A toy brand that sells through large retail chains needs a quadcopter with propeller guards for first-time pilots aged 8 and up. They fly it indoors and in calm gardens, hit walls, land hard and must be able to go on flying. The chains reopen the price every year. This is a cheap product, and the design should leave little to pay for twice. Parts that break should be sold as spares and changed at home with a small screwdriver.

The pilot must be able to tell nose from tail from below in dim light. The battery is charged outside the toy, so that a spare can fly meanwhile, and it is changed without tools. The toy answers to the brand's own four-channel 2.4 GHz handset and charges from its existing lead. A camera version will follow from the same tooling. The camera weighs up to 10 g, hangs 25 mm below its seat and takes two screws 19.4 mm apart.

The maker is a plastics moulder with a hand assembly line. Its tools fill each piece from one point, and nothing can be soldered on the line.

| Target | Limit |
|---|---|
| Volume | 300,000 a year |
| Size over everything | 350 x 350 x 85 mm at most |
| Mass ready to fly, no camera | 130 g at most |
| Flight time | 0.11 h |
| Supply | 3.7 V, two-pin plug, 2.0 mm pitch |
| Full-throttle lift, camera fitted | 1.25 x weight or more |
| Room under the camera seat | 25 mm or more |
| Bump into a wall, blades untouched | 1 m/s |
| Force to open for the battery | 10 N at most |
| Control range | 25 m |
| Climate | 5 to 35 °C, damp summer air |
| Edges | EN 71-1 |

## Design

**Lift and flight time settle the drive**

I start with a mass budget of 101 g. Adding up the pieces gives about 116 g, an estimate until one is weighed, so 116 g is what I must lift. Each rotor then carries 0.116 x 9.81 / 4 = 0.28 N in hover. Flight loads on the body are tiny; walls and floors decide the plastic parts. At 1 m/s the toy brings 0.5 x 0.116 x 1² = 58 mJ.

The cheapest drive puts a propeller straight on a small coreless motor. A 7 x 20 mm motor wants to hover at about 27,000 rpm. Thrust goes with speed squared and diameter to the fourth power, so at that speed a 54 mm propeller gives the same lift as a 135 mm one at 4,400 rpm. Hover power goes inversely with diameter, so the small one needs 2.5 times as much. With the large one I expect 0.9 A a motor, 3.6 A in all, and a 500 mAh cell lasts 0.5 / 3.6 = 0.14 h. Direct drive would cut that to about 0.06 h. I take one gear stage and 135 mm propellers.

Should I fill the 350 mm allowed? Scaling everything by 1.07 gives 145 mm propellers, but the roughly 65 g of shells, guards, propellers and skids grow by about 10 g. That makes 126 g, and hover power rises by 6 %, so lively flying would fall below the 0.11 h asked. I stay at 326 mm, with rotor axes 115 mm from the centre. Neighbouring axes are 163 mm apart, which leaves 28 mm between propellers.

Hover takes an estimated 3.5 N mm at each propeller. At 5,500 rpm on a full cell this becomes 3.5 x (5500/4400)² = 5.5 N mm. The geared motor gives 4.7 N mm continuously and 8 at its peak, so full throttle is for climbing, not cruising. How long the winding stands it must be worked out.

**A mesh for damp air**

Nine teeth drive 56 at module 0.3, a ratio of 6.22. The centres are 9.9 mm apart. I could mould the motor and bearing seats into the lower shell, but then the centre distance would depend on a large thin piece that warps. Instead one small carrier holds both: a tube with two oil-filled bronze bushes, 18.8 mm apart between their middles, tied by two webs to a socket for the motor. It is moulded in PA6, which is tough but swells. If the centres grow to 10.0 mm, a gear with ordinary teeth has a contact ratio of 0.98 and loses the mesh. With an addendum of 1.2 modules it is 1.13. The margin is gone at about 10.05 mm, and the motor's seat may stand 0.06 mm off: 10.06 mm, a miss. It must be placed closer, or the carrier needs a plastic that swells less.

The main gear is acetal and the pinion PA6. The shaft is headed from steel wire, because at 1.2 million a year its hexagon then costs no cutting. Lift pulls the gear's hub against the lower bush.

**Hitting walls**

A full ring round each propeller would have nearly four times the rim, mostly where a flat wall cannot reach. I use an arc on the outer side only, in PP, on three spokes. The rim stands level with the blades, about 17 mm outside their tips and 10.4 mm at its hooked ends. The spokes run low, about 12 mm under the tips, and rise only beyond them, so they can bend some way before a blade is touched.

Those gaps decide the bump. With the rim 8 mm further in, the hooks would stand 4.6 mm outside the tips and touch a blade at an estimated 0.6 m/s square to a wall. Head on to one guard, 9 mm would be used up at 0.9 m/s. For 1 m/s the guards must take up (1 / 0.6)² = 2.8 times the energy in the first case and (1 / 0.9)² = 1.2 times in the second. Energy goes with the gap squared, and longer spokes are softer, at worst by their length cubed. Square to a wall that gives (10.4 / 4.6)² / (76 / 70)³ = 4.0 times, and head on (17 / 9)² / (70 / 62)³ = 2.5 times. Thicker spokes would only add mass.

A harder bump will still push the guard into the blade. Each motor therefore returns through a 20 mOhm shunt, and more than 3 A for 0.1 s stops all four. The propellers are PP too, with edges 0.7 to 0.8 mm thick and rounded tip corners.

**Standing, with a camera below**

Legs moulded into the shell would save two pieces and four screws, but one broken leg would scrap the body. Two separate PP skids hold the camera seat 29.2 mm above the floor. One moulding serves both sides; its two screws sit at unequal distances, so it cannot be screwed on across the nose or tail by mistake. With the skids off, the toy lands on a curved foot under each pod, 1.2 mm thick. The camera then has only 11 mm and must come off.

**Shells filled from one point**

Both shells are ABS with 0.9 mm walls, split at a height of 48 mm. The lower one is hard to fill from one point, since the battery bay interrupts it. I feed it at a post under the main board. Thicker flow leaders run from there over the bay and down its walls, and others run out along the arms. The upper shell is fed at the crown of its dome. Whether 0.9 mm fills to the pod tips has to be calculated before tooling. Six screws an arm and two at the tail hold the shells together, and three of each six also clamp a carrier. Snaps would save labour, but they would not clamp the drives.

The lights are four lenses under the arms, red in front and green behind, from one tool in two tints of PS. Telling them apart in dim light is to be tested.

**Battery and wiring**

The cell measures 42 x 25 x 8.5 mm and lies in the belly behind an ABS door. The door slides back 4.5 mm over two clicks and swings down on pivots that stay in the shell. Only the door holds the cell, so the pilot turns the toy over to change it. The plug and socket are rated at 9 A, against a peak of 8 A.

A small slide switch carries 0.5 A, so it works the gate of a power transistor. Motors, lights and switch have keyed plugs, nine in all, so soldering stays off the line. In each arm two motor wires and two light wires pass on both sides of the screw bosses. The battery lead is threaded through a tab of the board, which takes the pull. The pilot holes in the bosses under the board are blind, so no board screw can reach the cell. A 31 mm wire, a quarter wave at 2.4 GHz, is the aerial.

**Assembly and service**

Bushes go into the carrier, the shaft goes down through them, and the gear is pressed on from below. The motor follows with its pinion, whose tapered nose finds the mesh while the can still slides. Lenses, light boards, switch and main board go into the lower shell, then the four drives and the plugs. The upper shell closes it, and 26 screws go in from below. Skids, guards and propellers follow, each held by its own screws, so these spares are changed without opening the body. A worn motor unplugs, but only after 34 screws. Battery and door come last.

**Check against the brief**

- Size: met, 326 x 326 x about 75 mm against 350 x 350 x 85.
- Mass: 116 g by estimate, under 130 g; to be weighed.
- Flight time: to be tested. Lights and electronics bring hover to 3.7 A, or 0.13 h to an empty cell. Lively flying at 4.5 A leaves just 0.11 h, so a shortfall needs a larger cell.
- Supply: met, one 3.7 V cell and a 2.0 mm plug. The brand must still confirm its lead's key and polarity, and its handset's protocol.
- Lift: estimated at 4 x 0.43 = 1.72 N against 1.24 N with the camera, 1.39 times on a full cell; to be tested. Below about 5,200 rpm it misses 1.25, so a low cell must be worked out too.
- Camera: met on the skids, 29.2 mm of room for 25 and holes 19.4 mm apart.
- Bump: estimated at 0.6 x √4.0 = 1.2 m/s square to a wall, and above 1 m/s head on to one guard; to be tested at 1 m/s, also for spokes that bow up into the blades.
- Opening force: estimated at 5 to 8 N; to be tested.
- Range and EN 71-1: to be tested.
- Climate: missed by the worst mesh; the rest to be tested. Damp and warm, the carrier's first resonance is estimated at 107 Hz, and the rotor reaches 5500 / 60 = 92 Hz. That margin is thin, so the carrier must be stiffened.
- Volume: the moulded and headed pieces suit 300,000 a year. Cost: not costed. The 42 screws are the first place to look at the next price talk.

One more weak spot: a pod foot bears only about 37 N across its tip. 15 mm above the tip its section modulus is about 14 mm³, and ABS takes about 40 MPa: 14 x 40 / 15 = 37 N. Windows in the foot would leave about 20 N, so it has none. A hard landing on one foot, without skids or well tilted, may still crack it. Before release the landing load must be found and the foot thickened to suit.

design.py (build123d, millimetres) builds the pieces and their assembly, and ends with product, the parts list, where each made piece names the folder of its shop programs. Its other words: bodies: what moves as one, the first standing still; joins: how the copies of a body hold; joints: a tree, each at 0 in the pose drawn; after: joints that move first; holds_by: the pair that keeps a setting, or hand, or load; lifted: off the floor for this move; couples: gears, screws, belts and cables; cables: drawn only; order: each copy with the way it comes from, and how far; show: about six seconds of the product at work; limbs: a latch, tab or flap that bends as part of its piece; yearly: how many are made in a year; spec: the ratings, loads, sizes and flows of such a product; turn: leaves its place by turning; drives: what moves each axis; balances: it walks, flies, swims or balances; tolerances: datums, sizes and fits that matter, by piece. Part 1 of 2:

FILE: design.py
"""Geared toy quadcopter, 326 mm, with propeller guards and landing skids.

It stands on its skids, with the red front lights toward -y. Along an arm, u runs outward from the
middle of the body and v across. Sizes that end in _Z are heights above the floor.
"""
import functools
import math
from bisect import bisect
from itertools import accumulate

from build123d import *


# Layout
ARMS = (225, 315, 45, 135)  # front right, front left, rear left, rear right
PLACES = ("front right", "front left", "rear left", "rear right")
BLADE_ANGLES = (-42, 45, -42, 39)
ROTOR_U = 115
GEAR_CENTRES = 9.9
MOTOR_U = ROTOR_U - GEAR_CENTRES
SEAM_Z = 48
WALL = 0.9
PLAY = 0.15  # round what is only shut in
RIB = 0.7
DRAFT = 0.6

# Skin. Rows from the waist to the tip of a pod: u and v of the seam, u where the section meets the middle
# of the arm, the width of the lower and of the upper flank, and the upper flank's slope under its crease.
SECTIONS = [(24.8, 24.8, 0, 9, 7.7, 1.1), (30, 20.3, 16, 9, 7.6, 1.1), (37, 16.8, 31, 8.5, 7.2, 1), (50, 14.3, 48, 8, 6.8, 0.9),
            (70, 11.3, 68, 8, 6.5, 0.7), (88, 8.9, 87, 6.5, 6, 0.5), (95, 8.4, 95, 6, 5.7, 0.4), (102, 10, 103, 6, 5.5, 0.3),
            (109, 12.6, 109.5, 5.5, 5.5, 0.3), (117, 13.7, 113, 5, 5.5, 0.3), (126, 11, 115, 5.5, 5.5, 0.3),
            (130.6, 5.8, 116, 6, 5.5, 0.3), (132, 0, 116.8, 6.2, 5.5, 0.3)]
STATIONS = 28
BELLY = [(0, 30.5), (36, 31.1), (53, 31.9), (66, 35.2), (95, 38.5), (110, 38.9), (135, 39)]  # radius, height
BACK = [(0, 65.5), (26, 64.3), (45, 61.8), (65, 58.6), (85, 55.8), (100, 55), (135, 55)]
DOME_R, DOME_FOOT_Z, DOME_Z = 26, 64.4, 69.5
LINE_W, LINE_DEPTH = 0.5, 0.2
CROSS_LINES = (85, 87)
PANEL_LINE = [(66, 5.2), (68.5, 8.4), (CROSS_LINES[0], 6)]
DOME_LINE = [(6, -15), (12, 11), (6, 18), (-6, 18), (-12, 11), (-6, -15)]
DOME_ARROW = [(-9, 10), (0, -13), (9, 10)]
DOME_SIDE_LINE = [(18, -11), (21, -5), (21, 2), (15.5, 7.5), (19, 11)]
DOME_DOTS, DOME_DOT_D = [(17.8 - 1.6 * k, 12.5 + 1.8 * k) for k in range(4)], 0.9
DIMPLE_DEPTH = 0.25
BELLY_DIMPLE_U, BELLY_DIMPLE_D, DOOR_DIMPLE_Y, DOOR_DIMPLE_D = 97.9, 3.4, 24.7, 2.6
BACK_DIMPLE_U, HUMP_DIMPLE_U, TOP_DIMPLE_D = 29.6, 101.7, 1.8
TOP_VENTS, TOP_VENT_SIZE, TOP_VENT_ANGLE = [(50.6, 11.7), (53.3, 11.3), (56, 10.9)], (3.6, 1), 65

# Screws: cross-recessed, thread-forming
SCREW_D, PILOT_D, CLEAR_D, WELL_D = 1.4, 1.1, 1.6, 3
SHELL_SCREW, GUARD_SCREW, SHORT_SCREW = 6, 7, 5
BOSS_D = 3
WELL_BOSS_D = 4.6
TIP_SCREW = (128.8, 0)
POD_SCREWS = [(101, 6.1), (101, -6.1), TIP_SCREW]
LENS_SCREWS = [(75.5, 7.6), (75.5, -7.6)]
ROOT_SCREW = (49.8, 0)  # under the skid's heel
SWITCH_SCREWS = [(9, 31.5), (-9, 31.5)]
POD_SEAT_Z, LENS_SEAT_Z, ROOT_SEAT_Z, SWITCH_PILOT_Z = 44.5, 45.8, 51, 54
FLOOR = 1  # under a screw's head

# Underside of an arm
WINDOW_R, PINION_WINDOW_R, RIM_W, RIM_Z, TIP_BOSS_Z = 10.1, 3.4, 1.2, 36.8, 39.5
FOOT_Z, FOOT_LEAN, FOOT_T, FOOT_HALF_WIDTHS = 18, 6.5, 1.2, (10, 8.6, 7.2)  # it bears about 37 N across its tip
VENTS, VENT_W = [(60.9, 7.4, 7), (64, 7.6, 6.2), (67.5, 7.6, 4), (70.9, 7.6, 2.2)], 1.3  # u, v, length
WALL_RIBS, WALL_RIB_W, TONGUE_H = (42, 56, 83), 1.8, 1.5
CROSS_RIB_U, CROSS_RIB_H = 60, 2.5
# The lower shell is fed through a post under the main board. Flow leaders run from it over the bay, down its walls and out along the arms.
FEED_POST_D, BAY_LEADER, ARM_LEADER, ARM_LEADER_U = 4, (4.4, 2), (3, 1.5), (20, 64)  # a leader's width and its thickness with the wall

# Lights
LENS_U, LENS_L, LENS_W, LENS_WALL, LENS_R, LENS_PROUD, LENS_PLAY = 80.3, 30.4, 10.8, 0.85, 3.4, 1.8, 0.1
LENS_TOP_Z, LENS_TAB, LENS_SEAT_D = 41.8, 2.6, 2.2
STRIP_L, STRIP_W, STRIP_T, STRIP_Z = 28.3, 8.6, 0.8, 41
STRIP_POSTS, STRIP_POST_D = (-9, 9), 1.8

# Top of a pod
HUMP_R, HUMP_Z, HUMP_EDGE_U, HUMP_SILL_Z = 5.9, 63.6, 106.4, 57
FAIRING_U, FAIRING_W = 86, 4.8
HUMP_SLOT, HUMP_SLOT_SIZE = (104.2, 6.8), (2, 1)
COLLAR_D, COLLAR_Z, TUBE_HOLE_D, TUBE_LEAD_IN = 7.9, 56.5, 6, 0.6
COLLAR_UNDER_Z = BACK[-1][1] - WALL

# Battery bay and door
BAY_HALF, BAY_FRONT, BAY_ROOF_Z = 14.5, -16.2, 44.3
ROOF_WINDOWS = [(-10.5, -0.3), (4.7, 11.8), (16.4, 26.5)]
LEDGE_Y, LEDGE_Z = ROOF_WINDOWS[-1][1], SEAM_Z - FLOOR
DOOR_WALL, DOOR_GAP, DOOR_SLIDE, DOOR_SWING = 1, 0.2, 4.5, 123  # it swings until its thumb ramp meets the belly
TRACK_Z = 31.9
PIVOT_Y, PIVOT_D, PIVOT_X = -15, 2, 16.3
PIVOT_Z = TRACK_Z + PIVOT_D / 2 + 0.05
HOOK_Y, HOOK_L, HOOK_X = 9.4, 3.8, 15.9
HOOK_T, HOOK_LEAD_IN = 1.05, (1.2, 0.55)
NOTCH_Y, NOTCH_X, NOTCH_Z = (11.6, 17.8), 16.3, 42.4
TOOTH_L, TOOTH_Z = 1.4, 41  # hangs at the front of each notch; the click is free again behind it
CLICK_Y, CLICK_W, CLICK_T, CLICK_Z, CLICK_BITE, CLICK_BEND = 11, 3.4, 1.2, 42.2, 0.35, 3.1
CLICK_CREST, CLICK_FLANKS = (11.05, 11.35), (30, 42)  # y of the crest, and the angles that shut and that hold
CLICK_TIE, CLICK_ROOT_Z = 1.1, 33.8  # a cross rib between the clicks' roots, so that they bend and not the door
RAIL_W, RAIL_Z, RAIL_PLAY, LIP_LEAD_IN = 1.5, PIVOT_Z + PIVOT_D / 2, 0.1, 0.55
CELL_GUIDES, CELL_PLAY, CELL_STOP_T = (-4.5, 20), 0.25, 1.15
LEAD_HOLE, LEAD_HOLE_SIZE = (17, -4.8), (2.6, 5)
CAMERA_BOSSES, CAMERA_BOSS_D, CAMERA_BOSS_Z = [(9.7, 19), (-9.7, 19)], 3.4, 29.2
RAMP_Y, RAMP_W, RAMP_Z = (-9.5, -0.5), 12, 29
RAMP_BAR, RAMP_BAR_Z = (9.4, 0.8), 29.9
ARROW = [(-3, -11.2), (0, -14.4), (3, -11.2)]

# Electrics
VOLTS = 3.7
CELL, CELL_Y, CELL_Z, CELL_TAPE = (25, 42, 8.5), 5.6, 35.3, (7, 5.5)
CELL_END = CELL_Y + CELL[1] / 2
PLUG, SOCKET, PLUG_AT, PLUG_GRIP = (7, 4.6, 2.8), (8.5, 6, 4.2), (1.4, 30.4, 42.4), 0.02  # 2.0 mm pitch, keyed; the pair lies in the open tail of the bay
BOARD, BOARD_R, BOARD_Z = (40, 36, 0.8), 2, 50
BOARD_TOP = BOARD_Z + BOARD[2]
BOARD_SCREWS = [(x, y) for x in (-11.5, 11.5) for y in (-14.1, 14.1)]
BOARD_PIN, BOARD_PIN_D = (0, 2.2), 2.7  # off centre, so that the board fits one way only
WIRE_D, LEAD_D = 0.7, 1.2  # 30 and 24 AWG
LEAD_BEND = 3 * LEAD_D + 0.1
PAD_PITCH, LEAD_PITCH, BATTERY_PADS, AERIAL_PAD, STRIP_PAD_U = 3.6, 4.6, (5.5, 15.6), (5, -16.2), -11.8  # solder eyes
RELIEF_Y, RELIEF_D, RELIEF_TAB = BATTERY_PADS[1] + 2 * LEAD_BEND, 1.3, (8.4, 1.8)  # the battery lead is threaded through a tab of the board: its width and margin
SOCKET_X, MOTOR_SOCKET_Y, LIGHT_SOCKET_Y, SWITCH_SOCKET_AT = 16.9, 9.4, 3.3, (-4.6, 15)
MOTOR_SOCKET, MOTOR_PLUG_TOP, MOTOR_PITCH = (4.2, 4.5, 1.5), 1.65, 1.2  # Pico-EZmate
SIGNAL_SOCKET, SIGNAL_PLUG_TOP, SIGNAL_PITCH = (4, 2.9, 4.25), 6.3, 1  # JST SH
SOCKET_WALL = 0.45
AERIAL_L, AERIAL_RISE, AERIAL_BEND, AERIAL_HEADING = 31, 1, 2.1, 210  # a quarter wave at 2.4 GHz
SWITCH, SWITCH_Y, SWITCH_KNOB, SWITCH_TRAVEL, SWITCH_PIN_L = (8.6, 3.7, 3.5), 30.4, (1.5, 4), 2, 2  # it lies on its side, with its knob out of the tail
SWITCH_Z = SEAM_Z + SWITCH[1] / 2
KNOB_NOTCH, LEDGE_SLOT = (4.8, 2.9), (7, 1.8)

# Drive
MODULE, GEAR_TEETH, PINION_TEETH, PINION_SHIFT = 0.3, 56, 9, 0.4
GEAR_THINNING, PINION_THINNING = 0.06, 0.02  # backlash remains with the centres 0.1 too close
GEAR_DEPTHS, PINION_DEPTHS = (1.2, 1.25), (0.95, 1.45)  # addendum and dedendum in modules: long teeth stay in contact when the carrier has swollen
RATIO = GEAR_TEETH / PINION_TEETH
GEAR_Z, GEAR_W, GEAR_WEB, GEAR_RIM_R, GEAR_HUB_D, GEAR_HUB_H = 37.3, 2.4, 0.9, 7.1, 3.8, 3.8
GEAR_HOLES, GEAR_HOLE_R, GEAR_HOLE_CORNER = 5, 4.6, 1
PINION_Z, PINION_H, PINION_BORE = 36.6, 3.5, 0.97
PINION_NOSE, PINION_NOSE_SCALE = 0.5, 0.64  # the teeth run out to a nose that enters clear of the gear's
MOTOR_D, MOTOR_L, MOTOR_CAP, MOTOR_SHAFT_D, MOTOR_Z = 7, 20, 1.5, 1, 41.5
MAGNET_D, MAGNET_L = 4.8, 15
MOTOR_KNURL_D, MOTOR_KNURL_RIDGES = 1.07, 6
END_PLAY = 0.3
TUBE_Z, TUBE_TOP_Z, TUBE_D, TUBE_BORE = GEAR_Z + GEAR_HUB_H + END_PLAY, 62.7, 6, 3.1
BUSH_D, BUSH_BORE, BUSH_L, BUSH_PRESS = 4, 2, 2.5, 0.06
SHAFT_D, KNURL_D, KNURL_L, KNURL_PRESS = 1.97, 1.6, 3.8, 0.08
HEX_AF, HEX_L = 3, 5.8
SHAFT_L = TUBE_TOP_Z + HEX_L - GEAR_Z
PROP_SCREW_D, PROP_SCREW_L, TAP_DEPTH, TAP_DRILL, TAP_RUNOUT = 1.6, 4, 3.6, 1.25, 1  # M1.6
FRAME_Z, FRAME_T, FRAME_R, FRAME_W, EAR_D = POD_SEAT_Z + FLOOR, 1, 11, 1.4, 3
NEST_H, NEST_PLAY, NEST_FLARE = 1.3, 0.07, 13  # a funnel on each pod boss takes an ear of the carrier
SOCKET_D, SOCKET_H, SOCKET_LEDGE, SOCKET_HOLE, MOTOR_SEAT, MOTOR_PRESS, MOTOR_PLAY = 8.8, 9, 0.8, 5.6, 2.8, 0.1, 0.04
WEB_T, WEB_V = 0.8, 1.7  # two webs tie the tube to the motor's socket
STAY_ANGLE, STAY_Z, STAY_SLOPE = 35, 49.1, 72  # two ribs stay the tube on the ring

# Propeller. Rows: radius, pitch angle, camber, thickness.
PROP_R, PROP_Z = 67.5, 73
BLADE_ROWS = [(0, 0, 0, 1.3), (7, 13, 0.4, 1.3), (14, 21, 0.9, 1.2), (27, 20, 0.9, 1.1), (41, 17, 0.7, 1), (55, 14, 0.5, 0.9), (69, 12, 0.4, 0.85)]
BLADE_EDGE = 0.65
LEADING, TRAILING, TIP_R = (6.6, 6), [(5.5, 6.6), (14, 12), (PROP_R + 0.3, 4.6)], 2.5
HUB_D, HUB_Z, HUB_WELL_D = 5.4, 63.6, 3.7

# Guard, from the rotor's axis
GUARD_Z, GUARD_T, GUARD_LUG_T, GUARD_ROOT_X, GUARD_ROOT_W = 56, 5.4, 3.2, 11.4, 2.2
GUARD_PEG, GUARD_PEG_D, GUARD_PEG_L = (2, 8.7), 1.8, 3
GUARD_X, GUARD_R, GUARD_SPAN, GUARD_HOOK_R, GUARD_HOOK = 15.5, 70, 48.6, 2.2, 85
GUARD_RIM, GUARD_SWELL, GUARD_RIM_Z, SPOKE_W, SPOKE_ANGLE = (1.8, 2), 1, 72, 2, 30.3
SPOKE_DEPTHS, SPOKE_TAPER = (GUARD_T - 0.1, 1.6), 1.5  # at the root and at the rim, and the power of the taper
# The spokes stay low under the blades and rise to the rim only beyond the tips, so that a bump can bend them 10 mm.
SPOKE_RISE = [(0, GUARD_Z + GUARD_T / 2), (14, GUARD_Z + GUARD_T / 2), (50, 57), (60, 58), (66, 62), (68.5, 67.5), (GUARD_R, GUARD_RIM_Z), (71, 75)]

# Skid. Rows along half of it, from the heel to the middle: x, y, width.
SKID_TOP_Z, SKID_H, SKID_WEB, SKID_FLANGE, SKID_FOOT_W = 30.9, 2.9, 1.1, 0.85, 6.2
SKID_PATH = [(34, 34, SKID_FOOT_W), (38, 36.9, 6.2), (42, 37.2, 6.2), (46, 33.8, 5.8), (48.8, 27.6, 5), (50.4, 17.5, 4.4), (48.3, 8.7, 3.8), (46.1, 0, 3.4)]
LEG_HEADING, LEG_START, LEG_LEAN, HEEL_R, KNEE_R = 20, 44.9, 9, 2.2, 3
HEEL_GUSSET_R = 5  # the flanges are deeper inside the heel
RUNNER_FLAT, RUNNER_R = 23, 34
SKID_PEG_U, SKID_PEG_D, SKID_PEG_L = 38.8, 2.6, 3
SKID_SCREW_U = {45: 46.4, 135: 44.4, 225: 46.4, 315: 44.4}  # unequal, so that a skid fits one way only
SKID_RIBS = (27.6, 0, -27.6)

ABOVE = (Align.CENTER, Align.CENTER, Align.MIN)
FAR = 200


def tan(degrees):
    return math.tan(math.radians(degrees))


def turned(angle, u, v, *z):
    """A point of the arm at that angle, in the body's x and y."""
    a = math.radians(angle)
    return (u * math.cos(a) - v * math.sin(a), u * math.sin(a) + v * math.cos(a), *z)


def on_arms(points):
    return [turned(angle, *point) for angle in ARMS for point in points]


def both_sides(points):
    return [(u, side * v) for u, v in points for side in (1, -1)]


def eased(table, x):
    """The value at x on a smooth curve through the table's pairs, which never overshoots them."""
    xs, ys = zip(*table)
    rates = [(b[1] - a[1]) / (b[0] - a[0]) for a, b in zip(table, table[1:])]
    slopes = [rates[0], *(2 * p * q / (p + q) if p * q > 0 else 0 for p, q in zip(rates, rates[1:])), rates[-1]]
    k = min(max(bisect(xs, x) - 1, 0), len(rates) - 1)
    step = xs[k + 1] - xs[k]
    t = (x - xs[k]) / step
    return ys[k] + t * t * (3 - 2 * t) * (ys[k + 1] - ys[k]) + t * (1 - t) * step * ((1 - t) * slopes[k] - t * slopes[k + 1])


def posts(places, d, end, root, draft=DRAFT, mode=Mode.ADD):
    """Round posts or holes, d across at the height end, that widen toward the height root."""
    radii = (d / 2, d / 2 + abs(root - end) * tan(draft))
    with Locations(*[(x, y, min(end, root)) for x, y in places]):
        if draft:
            Cone(*(radii if end < root else radii[::-1]), abs(root - end), align=ABOVE, mode=mode)
        else:
            Cylinder(d / 2, abs(root - end), align=ABOVE, mode=mode)


def rise(outline, root, end, draft=DRAFT, mode=Mode.ADD):
    """The outline, drawn at the height root, extruded to the height end and narrowing on the way."""
    faces = [face if (face.normal_at().Z > 0) == (end > root) else -face for face in (Pos(0, 0, root) * outline).faces()]
    extrude(faces, amount=abs(end - root), taper=draft, mode=mode)


def boxes(*spans):
    """A sketch of rectangles, each given as x0, x1, y0, y1."""
    with BuildSketch() as sketch:
        for x0, x1, y0, y1 in spans:
            with Locations(((x0 + x1) / 2, (y0 + y1) / 2)):
                Rectangle(abs(x1 - x0), abs(y1 - y0))
    return sketch.sketch


def left_and_right(x0, x1, y0, y1):
    return boxes((x0, x1, y0, y1), (-x0, -x1, y0, y1))


def slots(rows):
    """A sketch of round-ended slots, each given as x, y, length, width, angle."""
    with BuildSketch() as sketch:
        for x, y, length, width, angle in rows:
            with Locations((x, y)):
                SlotOverall(length, width, rotation=angle)
    return sketch.sketch


def dimple(at, d, side):
    """A shallow dish in a face that looks up (side 1) or down (-1)."""
    posts([at[:2]], d - 2 * DIMPLE_DEPTH, at[2] - side * DIMPLE_DEPTH, at[2] + side * DIMPLE_DEPTH, 45, Mode.SUBTRACT)


def four_arms(quarter):
    """A quarter of the body, with its arm along +x, repeated round the middle."""
    on_cut = lambda face: face.geom_type == GeomType.PLANE and all(abs(p.X - abs(p.Y)) < 1e-3 for p in face.vertices())
    faces = [face for face in quarter.faces() if not on_cut(face)]
    return Solid(Shell([face.rotate(Axis.Z, angle) for face in faces for angle in ARMS])).fix()


# ---------------------------------------------------------------- skin

@functools.cache
def seam():
    """An eighth of the seam's outline, from the waist to the tip of a pod."""
    return Edge.make_spline([(u, v, 0) for u, v, *_ in SECTIONS], [turned(-45, 1, 0, 0), (0, -1, 0)], scale=False)


def seam_at(u):
    """The seam's point at u along the arm, and the way that points inward there."""
    share = min((k / 400 for k in range(401)), key=lambda s: abs((seam() @ s).X - u))
    return seam() @ share, (seam() % share).cross(Vector(0, 0, 1))


def skin_section(share, side, inset):
    """Flank and crown, from the seam to the middle of the arm, above (side 1) or below (-1), inset from the outside."""
    run = [0, *accumulate(math.dist(a[:2], b[:2]) for a, b in zip(SECTIONS, SECTIONS[1:]))]
    middle, lower, upper, crease = (eased([(s / run[-1], row[k]) for s, row in zip(run, SECTIONS)], share) for k in (2, 3, 4, 5))
    start = seam() @ share
    reach = Vector(middle, 0) - start
    way, flank = reach.normalized(), upper if side > 0 else lower
    square = way.dot((seam() % share).cross(Vector(0, 0, 1)))
    height = lambda s: side * (eased(BACK if side > 0 else BELLY, (start + way * s).length) - SEAM_Z)
    high, slope = height(flank), height(flank + 0.5) - height(flank - 0.5)
    if side > 0:  # a bowed flank that ends in a crease
        poles = [(0, 0), (0.09 * flank, 0.42 * high), (0.45 * flank, high - 0.55 * flank * crease), (flank, high)]
    else:  # a flank that rounds into the belly
        poles = [(0, 0), (0.08 * flank, 0.62 * high), (0.3 * flank, high - 0.7 * flank * slope), (flank, high)]
    legs = [Vector(b[0] - a[0], b[1] - a[1]).normalized() for a, b in zip(poles, poles[1:])] + [Vector(1, slope).normalized()]
    normals = [Vector(leg.Y, -leg.X) for leg in legs]
    shifts = [Vector(1 / normals[0].X, 0), *((a + b) / (1 + a.dot(b)) for a, b in zip(normals, normals[1:]))]
    poles = [(s + inset * shift.X / square, h + inset * shift.Y) for (s, h), shift in zip(poles, shifts)]
    edge, sunk = poles[-1][0], height(poles[-1][0]) - poles[-1][1]
    crown = [(s, height(s) - sunk) for s in (edge + (reach.length - edge) * k / 4 for k in range(5))]
    placed = lambda points: [start + way * s + Vector(0, 0, SEAM_Z + side * h) for s, h in points]
    return Wire([Edge.make_bezier(*placed(poles)), Edge.make_spline(placed(crown), parameters=[0, 0.25, 0.5, 0.75, 1])])


@functools.cache
def skin(side, inset=0.0):
    """One arm's quarter of the body, above or below the seam: a loft through the sections, and its mirror image."""
    shares = [0, 0.012, *(k / STATIONS for k in range(1, STATIONS)), 0.988, 1]
    sections = [skin_section(share, side, inset) for share in shares]
    half, waist = Shell.make_loft(sections).faces(), sections[0]
    middle = Vector(0, 0, SEAM_Z)
    rim = min((edge for face in half for edge in face.edges()), key=lambda edge: abs((edge @ 0.5).Z - SEAM_Z))
    half += [Face(Wire([*waist.edges(), Edge.make_line(waist @ 1, middle), Edge.make_line(middle, waist @ 0)]))]
    edge = [rim, Edge.make_line(middle, waist @ 0)]
    base = Face(Wire([*edge, *(e.mirror(Plane.XZ) for e in edge)]))
    return Solid(Shell([*half, *(face.mirror(Plane.XZ) for face in half), base])).fix()


def dome(inset, arc=360):
    with BuildPart() as cap:
        with BuildSketch(Plane.XZ.rotated((0, 0, -45))):
            with BuildLine():
                top = Bezier((0, DOME_Z - inset), (DOME_R * 0.55, DOME_Z - inset), (DOME_R, DOME_FOOT_Z - inset * 1.1))
                Polyline(top @ 1, (DOME_R + 0.3, DOME_FOOT_Z - inset - 1.2), (0, DOME_FOOT_Z - inset - 1.2), top @ 0)
            make_face()
        revolve(axis=Axis.Z, revolution_arc=arc)
    return cap.part


def hump(inset):
    """The tower over a motor, and the fairing over its wires."""
    with BuildPart() as tower:
        posts([(MOTOR_U, 0)], 2 * (HUMP_R - inset), HUMP_Z - inset, SEAM_Z + 4, 1)
        fillet(tower.edges().group_by(Axis.Z)[-1], 1.3 - inset)
        for u, top in ((FAIRING_U, eased(BACK, FAIRING_U) - 0.4), (MOTOR_U - HUMP_R + 2, HUMP_Z - 0.4)):
            with BuildSketch(Plane.YZ.offset(u)):
                half, top = FAIRING_W / 2 - inset, top - inset * 1.15
                with BuildLine():
                    cap = CenterArc((0, top - half), half, 3, 174)
                    Polyline(cap @ 1, (-half - 0.4, SEAM_Z + 3), (half + 0.4, SEAM_Z + 3), cap @ 0)
                make_face()
        loft(ruled=True)
    return tower.part


def gear_window(grown):
    """The pear-shaped opening under gear and pinion."""
    large, small = WINDOW_R + grown, PINION_WINDOW_R + grown
    angle = 90 + math.degrees(math.asin((large - small) / GEAR_CENTRES))
    with BuildSketch() as window:
        with BuildLine():
            outer = CenterArc((ROTOR_U, 0), large, -angle, 2 * angle)
            inner = CenterArc((MOTOR_U, 0), small, angle, 360 - 2 * angle)
            Line(outer @ 1, inner @ 0)
            Line(inner @ 1, outer @ 0)
        make_face()
    return window.sketch


def foot_cone(grown, top):
    """The foot's inner face, which leans in under the gear."""
    with BuildPart() as cone:
        posts([(ROTOR_U, 0)], 2 * (WINDOW_R + grown - (RIM_Z - FOOT_Z + 1) * tan(FOOT_LEAN)), FOOT_Z - 1, top, FOOT_LEAN)
    return cone.part


def pod_underside():
    """The rim round the gear, and the curved foot that hangs from it."""
    root, waist, tip = FOOT_HALF_WIDTHS
    with BuildPart() as pod:
        with BuildSketch(Plane.YZ.offset(ROTOR_U + 1)):
            with BuildLine():
                ThreePointArc((-tip, FOOT_Z + 4), (0, FOOT_Z), (tip, FOOT_Z + 4))
                for side in (1, -1):
                    ThreePointArc((side * tip, FOOT_Z + 4), (side * waist, RIM_Z - 6), (side * root, RIM_Z + 0.5))
                Line((-root, RIM_Z + 0.5), (root, RIM_Z + 0.5))
            make_face()
        extrude(amount=2 * WINDOW_R)
        add(foot_cone(FOOT_T, RIM_Z + 0.5), mode=Mode.INTERSECT)
        rise(gear_window(RIM_W + 0.3), RIM_Z + 6, RIM_Z, 2)
        posts([TIP_SCREW], WELL_D + 1.4, TIP_BOSS_Z, POD_SEAT_Z + 1)
    return pod.part


def gear_opening():
    with BuildPart() as opening:
        rise(gear_window(0), RIM_Z, RIM_Z + 5.5, -1)
        add(foot_cone(0, RIM_Z))
    return opening.part


def bay(grown=0.0):
    """The room for cell and door: under the roof in front, under the switch's ledge behind."""
    half = BAY_HALF + grown
    with BuildPart() as room:
        rise(boxes((-half, half, BAY_FRONT - grown, 45)), BELLY[0][1] - 1, LEDGE_Z + grown * FLOOR / WALL)
        rise(boxes((-20, 20, -20, LEDGE_Y - 3 - grown)), BAY_ROOF_Z + grown, SEAM_Z + 1, 0, Mode.SUBTRACT)
    return room.part


def pivot_slots(x0=BAY_HALF - 1, x1=BAY_HALF + WALL + 0.1):
    return left_and_right(x0, x1, PIVOT_Y - PIVOT_D / 2, PIVOT_Y + PIVOT_D / 2 + DOOR_SLIDE)


def hook_gaps():
    return left_and_right(BAY_HALF - 1, NOTCH_X + 1, HOOK_Y - HOOK_L / 2 - 0.4, NOTCH_Y[0] + 0.1)


def hook_notches():
    """The ways in for hooks and clicks. What is left of the wall above the front of each is the tooth that the click rides over."""
    with BuildPart() as notches:
        rise(left_and_right(BAY_HALF - 1, NOTCH_X, *NOTCH_Y), LOW, NOTCH_Z)
        rise(left_and_right(BAY_HALF - 2, NOTCH_X + 1, NOTCH_Y[0] - 1, NOTCH_Y[0] + TOOTH_L), TOOTH_Z, NOTCH_Z + 1, -DRAFT, Mode.SUBTRACT)
    return notches.part


def tail_wedge(z0, inset0, z1, inset1, reach):
    """A bevel along the tail: from inset0 inside the seam at z0 to inset1 at z1, and reach along y from there."""
    half = [turned(45, *tuple(seam_at(u)[0])[:2]) for u in TAIL_STATIONS]
    with BuildPart() as wedge:
        for z, inset in ((z0, inset0), (z1, inset1)):
            with BuildSketch(Plane.XY.offset(z)):
                with BuildLine():
                    tail = Spline(*[(x, y - inset) for x, y in [*half[::-1], *((-x, y) for x, y in half[1:])]])
                    Polyline(tail @ 1, ((tail @ 1).X, half[0][1] + reach), ((tail @ 0).X, half[0][1] + reach), tail @ 0)
                make_face()
        loft(ruled=True)
    return wedge.part


def carrier_ears(grown):
    """The three ears of a motor carrier and their links, from the rotor's axis."""
    with BuildSketch() as ears:
        for (u, v), root in zip(POD_SCREWS, (MOTOR_U, MOTOR_U, ROTOR_U)):
            ear = Vector(u - ROTOR_U, v)
            with Locations(ear):
                Circle(EAR_D / 2 + grown)
            SlotCenterPoint(ear + (Vector(root - ROTOR_U, 0) - ear).normalized() * EAR_D / 2, ear, FRAME_W + 0.4 + 2 * grown)
    return ears.sketch


def knob_notch():
    with BuildPart() as notch:
        rise(boxes((-KNOB_NOTCH[0] / 2, KNOB_NOTCH[0] / 2, SWITCH_Y + SWITCH[2] / 2, SWITCH_Y + 6)), SEAM_Z - 1, SEAM_Z + KNOB_NOTCH[1], 3)
    return notch.part


def wall_ribs(start, end):
    """Ribs square to the arm's side walls, from start to end inside the seam."""
    with BuildSketch() as ribs:
        for u in WALL_RIBS:
            point, inward = seam_at(u)
            with Locations(Pos(point + inward * (start + end) / 2) * Rot(0, 0, math.degrees(math.atan2(inward.Y, inward.X)))):
                Rectangle(end - start, RIB)
        mirror(about=Plane.XZ)
    return ribs.sketch


def hump_mouth():
    return boxes((HUMP_EDGE_U, MOTOR_U + HUMP_R + 0.3, -HUMP_R - 1, HUMP_R + 1))


WELLS = [(POD_SCREWS, POD_SEAT_Z, FLOOR), (LENS_SCREWS, LENS_SEAT_Z, SEAM_Z - LENS_SEAT_Z), ([ROOT_SCREW], ROOT_SEAT_Z, FLOOR)]  # places, seat, floor
BOSSES = [(POD_SCREWS, FRAME_Z + FRAME_T, 52.4), (LENS_SCREWS, SEAM_Z, 52.3), ([ROOT_SCREW], ROOT_SEAT_Z + FLOOR, 59.8)]  # places, end, top of the pilot
SKID_SCREWS = [turned(angle, u, 0) for angle, u in SKID_SCREW_U.items()]
GUARD_SOCKETS = both_sides([(ROTOR_U + GUARD_PEG[0], GUARD_PEG[1])])
STRIP_STOPS = [(LENS_U + u, 0) for u in STRIP_POSTS]
TAIL_STATIONS = (0, 27, 30, 33.5, 37.3)  # u of the seam, from the middle of the tail to the side of the bay
BELLY_DIMPLE = (BELLY_DIMPLE_U, 0, eased(BELLY, BELLY_DIMPLE_U))
TOP_DIMPLES = [(BACK_DIMPLE_U, 0, eased(BACK, BACK_DIMPLE_U)), (HUMP_DIMPLE_U, 0, HUMP_Z)]
DOOR_DIMPLE = (0, DOOR_DIMPLE_Y, eased(BELLY, DOOR_DIMPLE_Y))
CELL_STOP = (CELL_END + CELL_PLAY, CELL_END + CELL_PLAY + CELL_STOP_T)
LOW, HIGH = BELLY[0][1] - 2, DOME_Z + 1  # clear of the skin


# ---------------------------------------------------------------- moulded pieces

def lower_arm():
    """A quarter of the lower shell."""
    with BuildPart() as inside:  # flow leader, bosses, seats and ribs
        wide, thick = ARM_LEADER
        with BuildSketch(Plane.XZ):
            with BuildLine():
                ridge = Spline(*[(u, eased(BELLY, u) + thick) for u in range(ARM_LEADER_U[0], ARM_LEADER_U[1] + 1, 4)])
                Polyline(ridge @ 1, (ARM_LEADER_U[1], LOW), (ARM_LEADER_U[0], LOW), ridge @ 0)
            make_face()
        extrude(amount=wide / 2, both=True)
        for places, seat, floor in WELLS:
            posts(places, WELL_BOSS_D, seat + floor, LOW)
        posts([(SKID_PEG_U, 0)], SKID_PEG_D + 1.8, SKID_TOP_Z + SKID_PEG_L + 0.5, LOW)
        posts([(LENS_U + end * (LENS_L + LENS_TAB + 0.6) / 2, 0) for end in (1, -1)], LENS_SEAT_D, LENS_TOP_Z - LENS_WALL, LOW)
        rise(wall_ribs(0, WALL + WALL_RIB_W), SEAM_Z + 0.1, LOW, -DRAFT)
        posts([BELLY_DIMPLE[:2]], BELLY_DIMPLE_D, BELLY_DIMPLE[2] + WALL + DIMPLE_DEPTH, LOW)
        posts(POD_SCREWS, WELL_BOSS_D - 0.06, FRAME_Z + NEST_H, FRAME_Z)
        rise(Pos(ROTOR_U, 0) * carrier_ears(NEST_PLAY), FRAME_Z, FRAME_Z + NEST_H, -NEST_FLARE, Mode.SUBTRACT)
    with BuildPart() as room:
        add(skin(-1, WALL))
        add(inside.part, mode=Mode.SUBTRACT)

    with BuildPart() as shell:
        add(skin(-1))
        add(pod_underside())
        rise(slots([((SKID_PEG_U + ROOT_SCREW[0]) / 2, 0, ROOT_SCREW[0] - SKID_PEG_U + SKID_FOOT_W, SKID_FOOT_W, 0)]), SKID_TOP_Z, SKID_TOP_Z + 2, -3)
        add(room.part, mode=Mode.SUBTRACT)
        with BuildPart():  # what reaches up into the upper shell
            posts([ROOT_SCREW], WELL_BOSS_D, ROOT_SEAT_Z + FLOOR, SEAM_Z)
            rise(wall_ribs(WALL + 0.25, WALL + WALL_RIB_W - 0.05), SEAM_Z, SEAM_Z + TONGUE_H, 2)
        with BuildPart(mode=Mode.SUBTRACT):  # openings, vents and screw wells
            add(gear_opening())
            rise(slots([(LENS_U, 0, LENS_L + 2 * LENS_PLAY + 0.1, LENS_W + 2 * LENS_PLAY + 0.1, 0)]), SEAM_Z + 1, LOW, 0.52)
            rise(slots([(u, side * v, length, VENT_W, -side * 45) for u, v, length in VENTS for side in (1, -1)]), LOW, SEAM_Z - 1, 0)
            for places, seat, floor in WELLS:
                posts(places, WELL_D - 0.1, seat, LOW)
                posts(places, CLEAR_D, seat + floor + 0.2, seat - 1, 0)
            posts([(SKID_PEG_U, 0)], SKID_PEG_D + 0.1, SKID_TOP_Z + SKID_PEG_L + 1, LOW, 0)
        dimple(BELLY_DIMPLE, BELLY_DIMPLE_D, -1)
    return shell.part


def make_lower_shell():
    with BuildPart() as bay_walls:
        add(bay(WALL))
        wide, thick = BAY_LEADER
        rise(boxes((-BAY_HALF - thick, BAY_HALF + thick, BOARD_PIN[1] - wide / 2, BOARD_PIN[1] + wide / 2)), LOW, BAY_ROOF_Z + thick)
        rise(left_and_right(BAY_HALF, NOTCH_X + 1.5, PIVOT_Y - 2, HOOK_Y + HOOK_L), LOW, TRACK_Z, 0)
        rise(pivot_slots(PIVOT_X + DOOR_GAP, PIVOT_X + DOOR_GAP + WALL), TRACK_Z, PIVOT_Z + PIVOT_D / 2)  # these keep the open door central
        add(four_arms(skin(-1, WALL / 2)), mode=Mode.INTERSECT)
        posts(BOARD_SCREWS, BOSS_D + 0.2, BOARD_Z, BAY_ROOF_Z + WALL)
        posts([BOARD_PIN], FEED_POST_D, BOARD_Z - 0.2, BAY_ROOF_Z + WALL, 2)
        posts([BOARD_PIN], BOARD_PIN_D, ROOT_SEAT_Z + FLOOR, BOARD_Z - 0.2)
        x, y = SWITCH[0] / 2 + PLAY, SWITCH[2] / 2 + PLAY  # the switch's cradle, open for its knob and its pins
        rise(boxes((-x - WALL, x + WALL, SWITCH_Y - y - WALL, SWITCH_Y + y + WALL)), SEAM_Z, SEAM_Z + 2.2)
        rise(boxes((-x, x, SWITCH_Y - y, SWITCH_Y + y), (1.5 - x, x - 1.5, SWITCH_Y - y - 1.2, SWITCH_Y + y + 1.2)), SEAM_Z, SEAM_Z + 3, -2, Mode.SUBTRACT)
        posts(SKID_SCREWS, BOSS_D, SKID_TOP_Z + SHELL_SCREW, SKID_TOP_Z + 0.6)

    with BuildPart() as shell:
        add(four_arms(lower_arm()))
        add(bay_walls.part)
        with BuildPart(mode=Mode.SUBTRACT):  # battery bay, with the tracks of the door
            add(bay())
            rise(boxes(*[(-BAY_HALF + 0.4, BAY_HALF - 0.4, y0, y1) for y0, y1 in ROOF_WINDOWS]), BAY_ROOF_Z - 1, SEAM_Z + 1, 0)
            rise(pivot_slots(), LOW, PIVOT_Z + PIVOT_D / 2 + 0.1, 0)
            rise(pivot_slots(BAY_HALF, PIVOT_X + DOOR_GAP), TRACK_Z, PIVOT_Z + PIVOT_D / 2 + 0.1, 0)
            rise(hook_gaps(), TRACK_Z, SEAM_Z, -DRAFT)
            add(hook_notches())
            add(tail_wedge(LEDGE_Z - 0.1, LIP_LEAD_IN + 0.1, LEDGE_Z + LIP_LEAD_IN + 0.1, -0.1, 6))  # lead-in for the door's lip
            x, y = LEDGE_SLOT[0] / 2, LEDGE_SLOT[1] / 2
            rise(boxes((-x, x, SWITCH_Y - y, SWITCH_Y + y)), LEDGE_Z - 1, SEAM_Z + 1, 0)
            (x, y), (wide, long) = LEAD_HOLE, LEAD_HOLE_SIZE
            rise(boxes((x - wide / 2, x + wide / 2, y - long / 2, y + long / 2)), LOW, TRACK_Z + 0.5, 0)
            posts(SWITCH_SCREWS, CLEAR_D, SEAM_Z + 1, LEDGE_Z - 1, 0)
            posts(SKID_SCREWS, PILOT_D - 0.05, SKID_TOP_Z + 1, SKID_TOP_Z + SHELL_SCREW + 1)
            posts(SKID_SCREWS, PILOT_D - 0.05, SKID_TOP_Z + 1, LOW)
            posts(BOARD_SCREWS, PILOT_D - 0.05, BAY_ROOF_Z + WALL, BOARD_Z + 0.2)  # blind, so that no screw can reach the cell
        with BuildPart():  # ribs that guide and stop the cell; the rear pair also stops the door as it swings in
            rise(left_and_right(CELL[0] / 2 - 2, BAY_HALF + 0.3, *CELL_STOP), LEDGE_Z + 0.3, RAIL_Z + RAIL_PLAY)
            for y in CELL_GUIDES:
                rise(left_and_right(CELL[0] / 2 + CELL_PLAY, BAY_HALF + 0.3, y - 0.55, y + 0.55), BAY_ROOF_Z + 0.6, CELL_Z + 3.5)
    return shell.part


def upper_arm():
    """A quarter of the upper shell."""
    with BuildPart() as inside:  # bosses, posts, a cross rib and a stop over the motor
        for places, end, _ in BOSSES:
            posts(places, BOSS_D, end, HIGH)
        posts(STRIP_STOPS, STRIP_POST_D, STRIP_Z + STRIP_T + PLAY, HIGH)
        posts(GUARD_SOCKETS, GUARD_PEG_D + 1.6, GUARD_Z - GUARD_PEG_L - 0.5, HIGH)
        rise(boxes((MOTOR_U - RIB, MOTOR_U, -2, 2)), MOTOR_Z + MOTOR_L + PLAY, HUMP_Z, -DRAFT)
        for u, v, z in TOP_DIMPLES:
            posts([(u, v)], TOP_DIMPLE_D + 0.6, z - DIMPLE_DEPTH - WALL, HIGH, 10)
        under = eased(BACK, CROSS_RIB_U) - WALL
        rise(boxes((CROSS_RIB_U - RIB / 2, CROSS_RIB_U + RIB / 2, -15, 15)), under - CROSS_RIB_H, under + 2, -DRAFT)
    with BuildPart() as room:
        add(skin(1, WALL))
        add([dome(WALL, 90), hump(WALL)])
        add(inside.part, mode=Mode.SUBTRACT)

    with BuildPart() as panel_lines:
        with BuildSketch(Plane.XY.offset(SEAM_Z + 1)):
            with BuildLine():
                Polyline(*PANEL_LINE)
            trace(line_width=LINE_W)
            mirror(about=Plane.XZ)
            for u in CROSS_LINES:
                with Locations((u, 0)):
                    Rectangle(LINE_W, 2 * seam_at(u)[0].Y - 1.4)
        extrude(amount=HIGH - SEAM_Z)
        add(skin(1, LINE_DEPTH), mode=Mode.SUBTRACT)

    with BuildPart() as shell:
        add(skin(1))
        add(panel_lines.part, mode=Mode.SUBTRACT)
        with BuildPart():
            add([dome(0, 90), hump(0)])
            posts([(ROTOR_U, 0)], COLLAR_D, COLLAR_Z, SEAM_Z + 4, 2)
            posts(GUARD_SOCKETS, GUARD_PEG_D + 1.7, GUARD_Z, SEAM_Z + 3, 2)
            posts([TIP_SCREW], BOSS_D + 0.6, GUARD_Z, SEAM_Z + 3, 2)
        add(room.part, mode=Mode.SUBTRACT)
        with BuildPart():  # what reaches down into the lower shell
            posts(POD_SCREWS, BOSS_D, FRAME_Z + FRAME_T, SEAM_Z)
            posts(STRIP_STOPS, STRIP_POST_D, STRIP_Z + STRIP_T + PLAY, SEAM_Z)
        with BuildPart(mode=Mode.SUBTRACT):  # openings, vents and pilots
            rise(hump_mouth(), HUMP_SILL_Z, HIGH, 0)
            rise(slots([(u, side * v, *TOP_VENT_SIZE, side * TOP_VENT_ANGLE) for u, v in TOP_VENTS for side in (1, -1)]), SEAM_Z + 1, HIGH, 0)
            rise(slots([(u, v, *HUMP_SLOT_SIZE, 0) for u, v in both_sides([HUMP_SLOT])]), SEAM_Z + 1, HIGH, 0)
            posts([(ROTOR_U, 0)], TUBE_HOLE_D, COLLAR_Z + 0.2, SEAM_Z, 0)
            posts([(ROTOR_U, 0)], TUBE_HOLE_D - 0.2, COLLAR_UNDER_Z + TUBE_LEAD_IN + 0.1, COLLAR_UNDER_Z - 0.2, 45)
            posts(GUARD_SOCKETS, GUARD_PEG_D + 0.1, GUARD_Z + 1, GUARD_Z - GUARD_PEG_L - 0.6, 0)
            for places, end, top in BOSSES:
                posts(places, PILOT_D - 0.08, top, end - 1)
            posts([TIP_SCREW], PILOT_D - 0.08, BOSSES[0][2], GUARD_Z + 1)
        for at in TOP_DIMPLES:
            dimple(at, TOP_DIMPLE_D, 1)
    return shell.part


def make_upper_shell():
    with BuildPart() as over_switch:
        posts(SWITCH_SCREWS, BOSS_D, SEAM_Z, HIGH)
        posts([(side * (SWITCH[0] / 2 - 0.5), SWITCH_Y) for side in (1, -1)], 1.4, SEAM_Z + SWITCH[1] + PLAY, HIGH)
        add(four_arms(skin(1, WALL / 2)), mode=Mode.INTERSECT)
        posts(SWITCH_SCREWS, PILOT_D - 0.08, SWITCH_PILOT_Z, SEAM_Z - 1, mode=Mode.SUBTRACT)
    with BuildPart() as dome_lines:
        with BuildSketch(Plane.XY.offset(DOME_FOOT_Z + 1)):
            for outline in (DOME_LINE, DOME_ARROW):
                with BuildSketch():
                    offset(Polygon(*outline, align=None), -LINE_W, kind=Kind.INTERSECTION, mode=Mode.SUBTRACT)
            with BuildSketch():
                with BuildLine():
                    FilletPolyline(*DOME_SIDE_LINE, radius=1)
                trace(line_width=LINE_W)
                with Locations(*DOME_DOTS):
                    Circle(DOME_DOT_D / 2)
                mirror(about=Plane.YZ)
        extrude(amount=HIGH - DOME_FOOT_Z)
        add(dome(LINE_DEPTH), mode=Mode.SUBTRACT)
    with BuildPart() as shell:
        add(four_arms(upper_arm()))
        add(over_switch.part)
        add([dome_lines.part, knob_notch()], mode=Mode.SUBTRACT)
    return shell.part


DOOR_HALF = BAY_HALF - DOOR_GAP - 0.2


def make_door():
    """Pushed back over its two clicks with 5 to 8 N, it frees its hooks and swings down on its pivots.
    Swung in, with the clicks unbent, it stops on its rear rails with hooks and lip in line for the slide home."""
    front, under = BAY_FRONT + DOOR_GAP, TRACK_Z + 0.05
    with BuildPart() as inside:  # rails that carry pivots and hooks and that meet the stops, the ribs that hold the cell, and the clicks' tie
        for ends in ((front - 1, HOOK_Y - HOOK_L), (CELL_STOP[0] - DOOR_SLIDE - 0.2, CELL_STOP[1] + 0.2)):
            rise(left_and_right(DOOR_HALF - RAIL_W, DOOR_HALF + 1, *ends), LOW, RAIL_Z, 0)
        rise(left_and_right(DOOR_HALF - RAIL_W, DOOR_HALF + 1, HOOK_Y - HOOK_L, CLICK_Y + CLICK_W / 2 + 0.3), LOW, under + HOOK_T, 0)
        rise(left_and_right(6, 7.1, PIVOT_Y + 3, CELL_END + 0.5), LOW, CELL_Z - 0.1)
        rise(boxes((0.5 - DOOR_HALF, DOOR_HALF - 0.5, CLICK_Y - CLICK_TIE / 2, CLICK_Y + CLICK_TIE / 2)), LOW, CLICK_ROOT_Z)
    with BuildPart() as room:
        add(four_arms(skin(-1, DOOR_WALL)))
        add(inside.part, mode=Mode.SUBTRACT)
    with BuildPart() as door:
        add(four_arms(skin(-1)))
        rise(boxes((-DOOR_HALF, DOOR_HALF, front, 45)), LOW, LEDGE_Z - DOOR_GAP, 0, Mode.INTERSECT)
        with BuildPart():  # thumb ramp, arrow, and two bosses for the camera of the sister model
            for y, width, z in ((RAMP_Y[0], RAMP_W, RAMP_Z), (RAMP_Y[1], RAMP_W * 0.7, BELLY[0][1] - 0.4)):
                with BuildSketch(Plane.XZ.offset(-y)):
                    with BuildLine():
                        bow = ThreePointArc((-width / 2, z + 0.25), (0, z), (width / 2, z + 0.25))
                        Polyline(bow @ 1, (width / 2 + 0.3, TRACK_Z), (-width / 2 - 0.3, TRACK_Z), bow @ 0)
                    make_face()
            loft(ruled=True)
            with BuildSketch(Plane.XY.offset(BELLY[0][1] - 0.2)):
                Polygon(*ARROW, align=None)
            extrude(amount=WALL)
            rise(slots([(0, RAMP_Y[1] + RAMP_BAR[1] / 4, *RAMP_BAR, 0)]), RAMP_BAR_Z, BELLY[0][1] + WALL / 2, -3)
            posts(CAMERA_BOSSES, CAMERA_BOSS_D, CAMERA_BOSS_Z, TRACK_Z + 0.2, 3)
        add(room.part, mode=Mode.SUBTRACT)
        lip = LEDGE_Z - DOOR_GAP
        add(tail_wedge(lip - 2 * LIP_LEAD_IN, DOOR_WALL + LIP_LEAD_IN + 0.15, lip + 0.1, DOOR_WALL - LIP_LEAD_IN, -4), mode=Mode.SUBTRACT)  # lead-in under the ledge
        dimple(DOOR_DIMPLE, DOOR_DIMPLE_D, -1)
        posts(CAMERA_BOSSES, CLEAR_D, TRACK_Z + 1, LOW, 0, Mode.SUBTRACT)
        with BuildPart():  # pivots, hooks and clicks
            with Locations(((PIVOT_X + DOOR_HALF - 0.5) / 2, PIVOT_Y, PIVOT_Z)):
                Cylinder(PIVOT_D / 2 - 0.03, PIVOT_X - DOOR_HALF + 0.5, rotation=(0, 90, 0))
            chamfer(edges().group_by(Axis.X)[-1], 0.25)
            span = (HOOK_Y - HOOK_L / 2 + 0.1, HOOK_Y + HOOK_L / 2 - 0.1)
            ramp, lift = HOOK_LEAD_IN
            with BuildSketch(Plane.YZ.offset(DOOR_HALF - 0.5)):
                Polygon((span[0], under + lift), (span[0] + ramp, under), (span[1], under), (span[1], under + HOOK_T), (span[0], under + HOOK_T), align=None)
            extrude(amount=HOOK_X - DOOR_HALF + 0.5)
            with BuildPart():  # a click: a post with a ridge, whose top is bevelled
                rise(boxes((DOOR_HALF - CLICK_T - 0.02, DOOR_HALF - 0.02, CLICK_Y - CLICK_W / 2, CLICK_Y + CLICK_W / 2)), TRACK_Z - 0.7, CLICK_Z)
                crest, root = BAY_HALF - (TOOTH_Z - BELLY[0][1] + 1) * tan(DRAFT) + CLICK_BITE, DOOR_HALF - 0.25
                shut, hold = ((crest - root) / tan(angle) for angle in CLICK_FLANKS)
                with BuildSketch(mode=Mode.PRIVATE) as ridge:
                    Polygon((root, CLICK_CREST[0] - shut), (crest, CLICK_CREST[0]), (crest, CLICK_CREST[1]), (root, CLICK_CREST[1] + hold), align=None)
                rise(ridge.sketch, CLICK_Z - 0.05, TRACK_Z + 0.7, -DRAFT)
                split(bisect_by=Plane((crest, 0, CLICK_Z - 0.6), z_dir=(-1, 0, -1)))
            mirror(about=Plane.YZ)
    return door.part


def skid_plan(inset):
    """The outline of a whole skid, seen from above."""
    line = Edge.make_spline([(x, y, 0) for x, y, _ in SKID_PATH], [turned(45, 1, 0, 0), (0, -1, 0)], scale=False)
    shares = [line.param_at_point((x, y, 0)) for x, y, _ in SKID_PATH]
    toe = Vector(*turned(45, SKID_PEG_U, 0))
    with BuildSketch() as plan:
        with BuildLine():
            sides = []
            for side in (1, -1):
                points = [line @ s + (line % s).cross(Vector(0, 0, side)) * (row[2] / 2 - inset) for s, row in zip(shares, SKID_PATH)]
                Spline(*points, tangents=[line % 0, line % 1], tangent_scalars=(1, 1))
                sides.append(Line(points[0], points[0] + toe - line @ 0) @ 1)
            ThreePointArc(sides[0], toe - (line % 0) * (SKID_FOOT_W / 2 - inset), sides[1])
            mirror(about=Plane.XZ)
        make_face()
    return plan.sketch

@functools.cache
def under_skid(depth):
    """All that lies more than depth under the upper face of foot, leg and runner."""
    heel = LEG_START - depth * tan(45 - LEG_LEAN / 2)
    with BuildPart() as solid:
        with BuildSketch(Plane.XZ.rotated((0, 0, LEG_HEADING))) as leg:
            Polygon((0, -5), (heel + (SKID_TOP_Z - depth + 5) * tan(LEG_LEAN), -5), (heel, SKID_TOP_Z - depth), (0, SKID_TOP_Z - depth), align=None)
            fillet(leg.vertices().group_by(Axis.Y)[-1].sort_by(Axis.X)[-1], HEEL_R - depth if depth <= SKID_WEB else HEEL_GUSSET_R + SKID_H - depth)
        extrude(amount=FAR / 2, both=True)
        with BuildSketch(Plane.YZ):  # the runner turns up toward the leg
            with BuildLine():
                bow = JernArc((RUNNER_FLAT, SKID_H - depth), (1, 0), RUNNER_R + depth, 45)
                Polyline(bow @ 1, ((bow @ 1).X, -6), (RUNNER_FLAT, -6), bow @ 0)
            make_face()
        extrude(amount=FAR / 2)
        rise(boxes((10, 70, RUNNER_FLAT, 43)), -5.5, SKID_TOP_Z + 1, 0, Mode.INTERSECT)
        fillet(solid.edges().filter_by(GeomType.ELLIPSE).filter_by_position(Axis.Z, -1, SKID_TOP_Z / 2).sort_by(SortBy.LENGTH)[-1], KNEE_R + depth)
        rise(boxes((10, 70, 0, RUNNER_FLAT)), -5.5, SKID_H - depth, 0)
        mirror(about=Plane.XZ)
    return solid.part


def skid_band(inset):
    """The skid's outline, drafted from the runner up to the feet."""
    spread = (SKID_TOP_Z + 2) * tan(DRAFT) / 2
    return loft([Pos(0, 0, -1) * skid_plan(inset - spread), Pos(0, 0, SKID_TOP_Z + 1) * skid_plan(inset + spread)], ruled=True, mode=Mode.PRIVATE)


def make_skid():
    pegs = [turned(angle, SKID_PEG_U, 0) for angle in (45, 315)]
    screws = [turned(angle, SKID_SCREW_U[angle], 0) for angle in (45, 315)]
    with BuildPart() as channel:
        add(skid_band(SKID_FLANGE))
        add(under_skid(SKID_WEB), mode=Mode.INTERSECT)
        rise(boxes(*[(42, 56, y - 0.4, y + 0.4) for y in SKID_RIBS]), -2, SKID_H + 1, 0, Mode.SUBTRACT)
        posts(pegs, SKID_PEG_D + 0.4, SKID_TOP_Z - SKID_H + 0.4, SKID_TOP_Z, mode=Mode.SUBTRACT)
    with BuildPart() as skid:
        add(skid_band(0))
        add(under_skid(0), mode=Mode.INTERSECT)
        add(under_skid(SKID_H), mode=Mode.SUBTRACT)
        add(channel.part, mode=Mode.SUBTRACT)
        posts(pegs, SKID_PEG_D - 0.06, SKID_TOP_Z + SKID_PEG_L, SKID_TOP_Z)
        chamfer(skid.edges().group_by(Axis.Z)[-1], 0.3)
        posts(pegs, 1.3, SKID_TOP_Z + 1, SKID_TOP_Z - SKID_H, mode=Mode.SUBTRACT)
        posts(screws, CLEAR_D, SKID_TOP_Z + 1, SKID_TOP_Z - SKID_WEB - 0.1, 0, Mode.SUBTRACT)
    return skid.part


def make_guard():
    """The origin lies on the rotor's axis."""
    lug, centre = (TIP_SCREW[0] - ROTOR_U, 0), Vector(GUARD_X, 0)
    with BuildPart() as guard:
        # rim: thickest in the middle, with a hook at each end
        with BuildSketch(Plane.XY.offset(GUARD_RIM_Z)):
            with BuildLine():
                sides = []
                for side, swell in ((1, GUARD_SWELL), (-1, 0)):
                    radius = GUARD_R + side * GUARD_RIM[0] / 2
                    bow = Spline(centre + Vector(radius + swell, 0), *(centre + Vector(turned(GUARD_SPAN * k / 4, radius + swell * (1 - (k / 4) ** 2) ** 2, 0)) for k in range(1, 5)),
                                 tangents=[(0, 1), turned(GUARD_SPAN, 0, 1)], tangent_scalars=(1, 1))
                    sides.append(JernArc(bow @ 1, bow % 1, GUARD_HOOK_R + side * GUARD_RIM[0] / 2, GUARD_HOOK))
                TangentArc(sides[0] @ 1, sides[1] @ 1, tangent=sides[0] % 1)
                mirror(about=Plane.XZ)
            make_face()
        extrude(amount=GUARD_RIM[1] / 2, both=True)
        fillet([*guard.edges().group_by(Axis.Z)[0], *guard.edges().group_by(Axis.Z)[-1]], 0.5)

        # root, which lies on the pod
        with BuildSketch(mode=Mode.PRIVATE) as root:
            SlotArc(Edge.make_three_point_arc((GUARD_PEG[0], -GUARD_PEG[1]), (GUARD_ROOT_X, 0), GUARD_PEG), GUARD_ROOT_W)
            with Locations(*both_sides([GUARD_PEG])):
                Circle(GUARD_PEG_D / 2 + 0.8)
            with Locations(lug):
                Circle(WELL_BOSS_D / 2)
        rise(root.sketch, GUARD_Z, GUARD_Z + GUARD_T, 0)

        # three spokes that taper as they sweep up to the rim
        for start, angle in (((lug[0] + 1.8, 0), 0), (GUARD_PEG, SPOKE_ANGLE), ((GUARD_PEG[0], -GUARD_PEG[1]), -SPOKE_ANGLE)):
            start, way = Vector(start), Vector(*turned(angle, 1, 0))
            along = (centre - start).dot(way)
            length = along + math.sqrt(GUARD_R ** 2 - (centre - start).length ** 2 + along ** 2)
            plan = [start + way * length * math.sin(k * math.pi / 28) for k in (*range(12), 14)]
            path = Edge.make_spline([p + Vector(0, 0, eased(SPOKE_RISE, (p - centre).length)) for p in plan])
            for share in (k / 16 for k in range(17)):
                with BuildSketch(Plane(path @ share, way.cross(Vector(0, 0, 1)), path % share)):
                    RectangleRounded(SPOKE_W, SPOKE_DEPTHS[0] + (SPOKE_DEPTHS[1] - SPOKE_DEPTHS[0]) * share ** SPOKE_TAPER, 0.5)
            loft()

        posts(both_sides([GUARD_PEG]), GUARD_PEG_D - 0.06, GUARD_Z - GUARD_PEG_L, GUARD_Z)
        chamfer(guard.edges().group_by(Axis.Z)[0], 0.3)
        posts([lug], CLEAR_D, GUARD_Z + GUARD_T, GUARD_Z, 0, Mode.SUBTRACT)
        posts([lug], WELL_D - 0.1, GUARD_Z + GUARD_LUG_T, GUARD_Z + GUARD_T, mode=Mode.SUBTRACT)
    return guard.part


def blade_line(x, hand):
    """Three points of the blade's camber line at x, a little wider than the blade, and its thickness there."""
    pitch, camber, thick = (eased([(row[0], row[k]) for row in BLADE_ROWS], abs(x)) for k in (1, 2, 3))
    lead, trail = LEADING[0] + 1, eased([(0, LEADING[0] + 1), (7, 10.5), (14, 13.5), (69, 5.6)], abs(x))
    way = hand * (1 if x >= 0 else -1)
    points = [(way * y, y * tan(pitch) - sag) for y, sag in ((-trail, camber), ((lead - trail) / 2, 0), (lead, camber))]
    return sorted(points), thick / math.cos(math.radians(pitch))


BLADE_STATIONS = [69 * k / 10 for k in range(-10, 11)]


def propeller(hand):
    """Two blades on a hub. Hand 1 turns anticlockwise, seen from above. The origin lies in the blades' plane."""
    with BuildSketch() as plan:
        blade = [*((x, -hand * y) for x, y in TRAILING), (PROP_R - 1.2, hand * LEADING[1])]
        outline = blade + [(-x, -y) for x, y in blade]
        Polygon(*outline[::hand], align=None)
        fillet([v for v in plan.vertices() if abs(v.X) > 10], TIP_R)
    shaft_top = TUBE_TOP_Z + HEX_L - PROP_Z
    with BuildPart() as prop:
        for x in BLADE_STATIONS:
            (a, b, c), thick = blade_line(x, hand)
            with BuildSketch(Plane.YZ.offset(x)):
                with BuildLine():
                    faces = [Spline((a[0], a[1] + k * BLADE_EDGE), (b[0], b[1] + k * thick), (c[0], c[1] + k * BLADE_EDGE)) for k in (0.5, -0.5)]
                    for end in (0, 1):
                        Line(faces[0] @ end, faces[1] @ end)
                make_face()
        loft()
        rise(plan.sketch, -10, 10, 0, Mode.INTERSECT)
        posts([(0, 0)], HUB_D, HUB_Z - PROP_Z, 0.1)
        posts([(0, 0)], HUB_WELL_D, shaft_top + FLOOR, 3, mode=Mode.SUBTRACT)
        with BuildSketch(Plane.XY.offset(shaft_top)):
            RegularPolygon(HEX_AF / 2 + 0.02, 6, major_radius=False)
        extrude(amount=-HEX_L, mode=Mode.SUBTRACT)
        with Locations((0, 0, HUB_Z - PROP_Z)):
            Cone(HEX_AF / 2 + 0.45, HEX_AF / 2 - 0.15, 0.6, align=ABOVE, mode=Mode.SUBTRACT)
        posts([(0, 0)], PROP_SCREW_D + 0.2, 0, shaft_top - 1, 0, Mode.SUBTRACT)
    return prop.part


def make_propeller_a():
    return propeller(-1)


def make_propeller_b():
    return propeller(1)


def lens_body(inset):
    """The origin lies in the middle of the lens's rim; the face slopes with the arm."""
    ends = [eased(BELLY, LENS_U + end * LENS_L / 2) - LENS_PROUD - LENS_TOP_Z + inset for end in (-1, 1)]
    face = Plane((0, 0, sum(ends) / 2), z_dir=(ends[0] - ends[1], 0, LENS_L))
    with BuildPart() as body:
        rise(slots([(0, 0, LENS_L - 2 * inset, LENS_W - 2 * inset, 0)]), 0, -12)
        split(bisect_by=face)
        fillet(body.faces().sort_by(Axis.Z)[0].edges(), LENS_R - inset)
    return body.part


def make_lens():
    with BuildPart() as room:
        add(lens_body(LENS_WALL))
        rise(boxes(*[(u - LENS_WALL / 2, u + LENS_WALL / 2, -LENS_W, LENS_W) for u in STRIP_POSTS]), STRIP_Z - LENS_TOP_Z, -12, -DRAFT, Mode.SUBTRACT)
    with BuildPart() as lens:
        add(lens_body(0))
        rise(slots([(0, 0, LENS_L + 2 * LENS_TAB, 3, 0)]), 0, -LENS_WALL, 0)
        add(room.part, mode=Mode.SUBTRACT)
    return lens.part
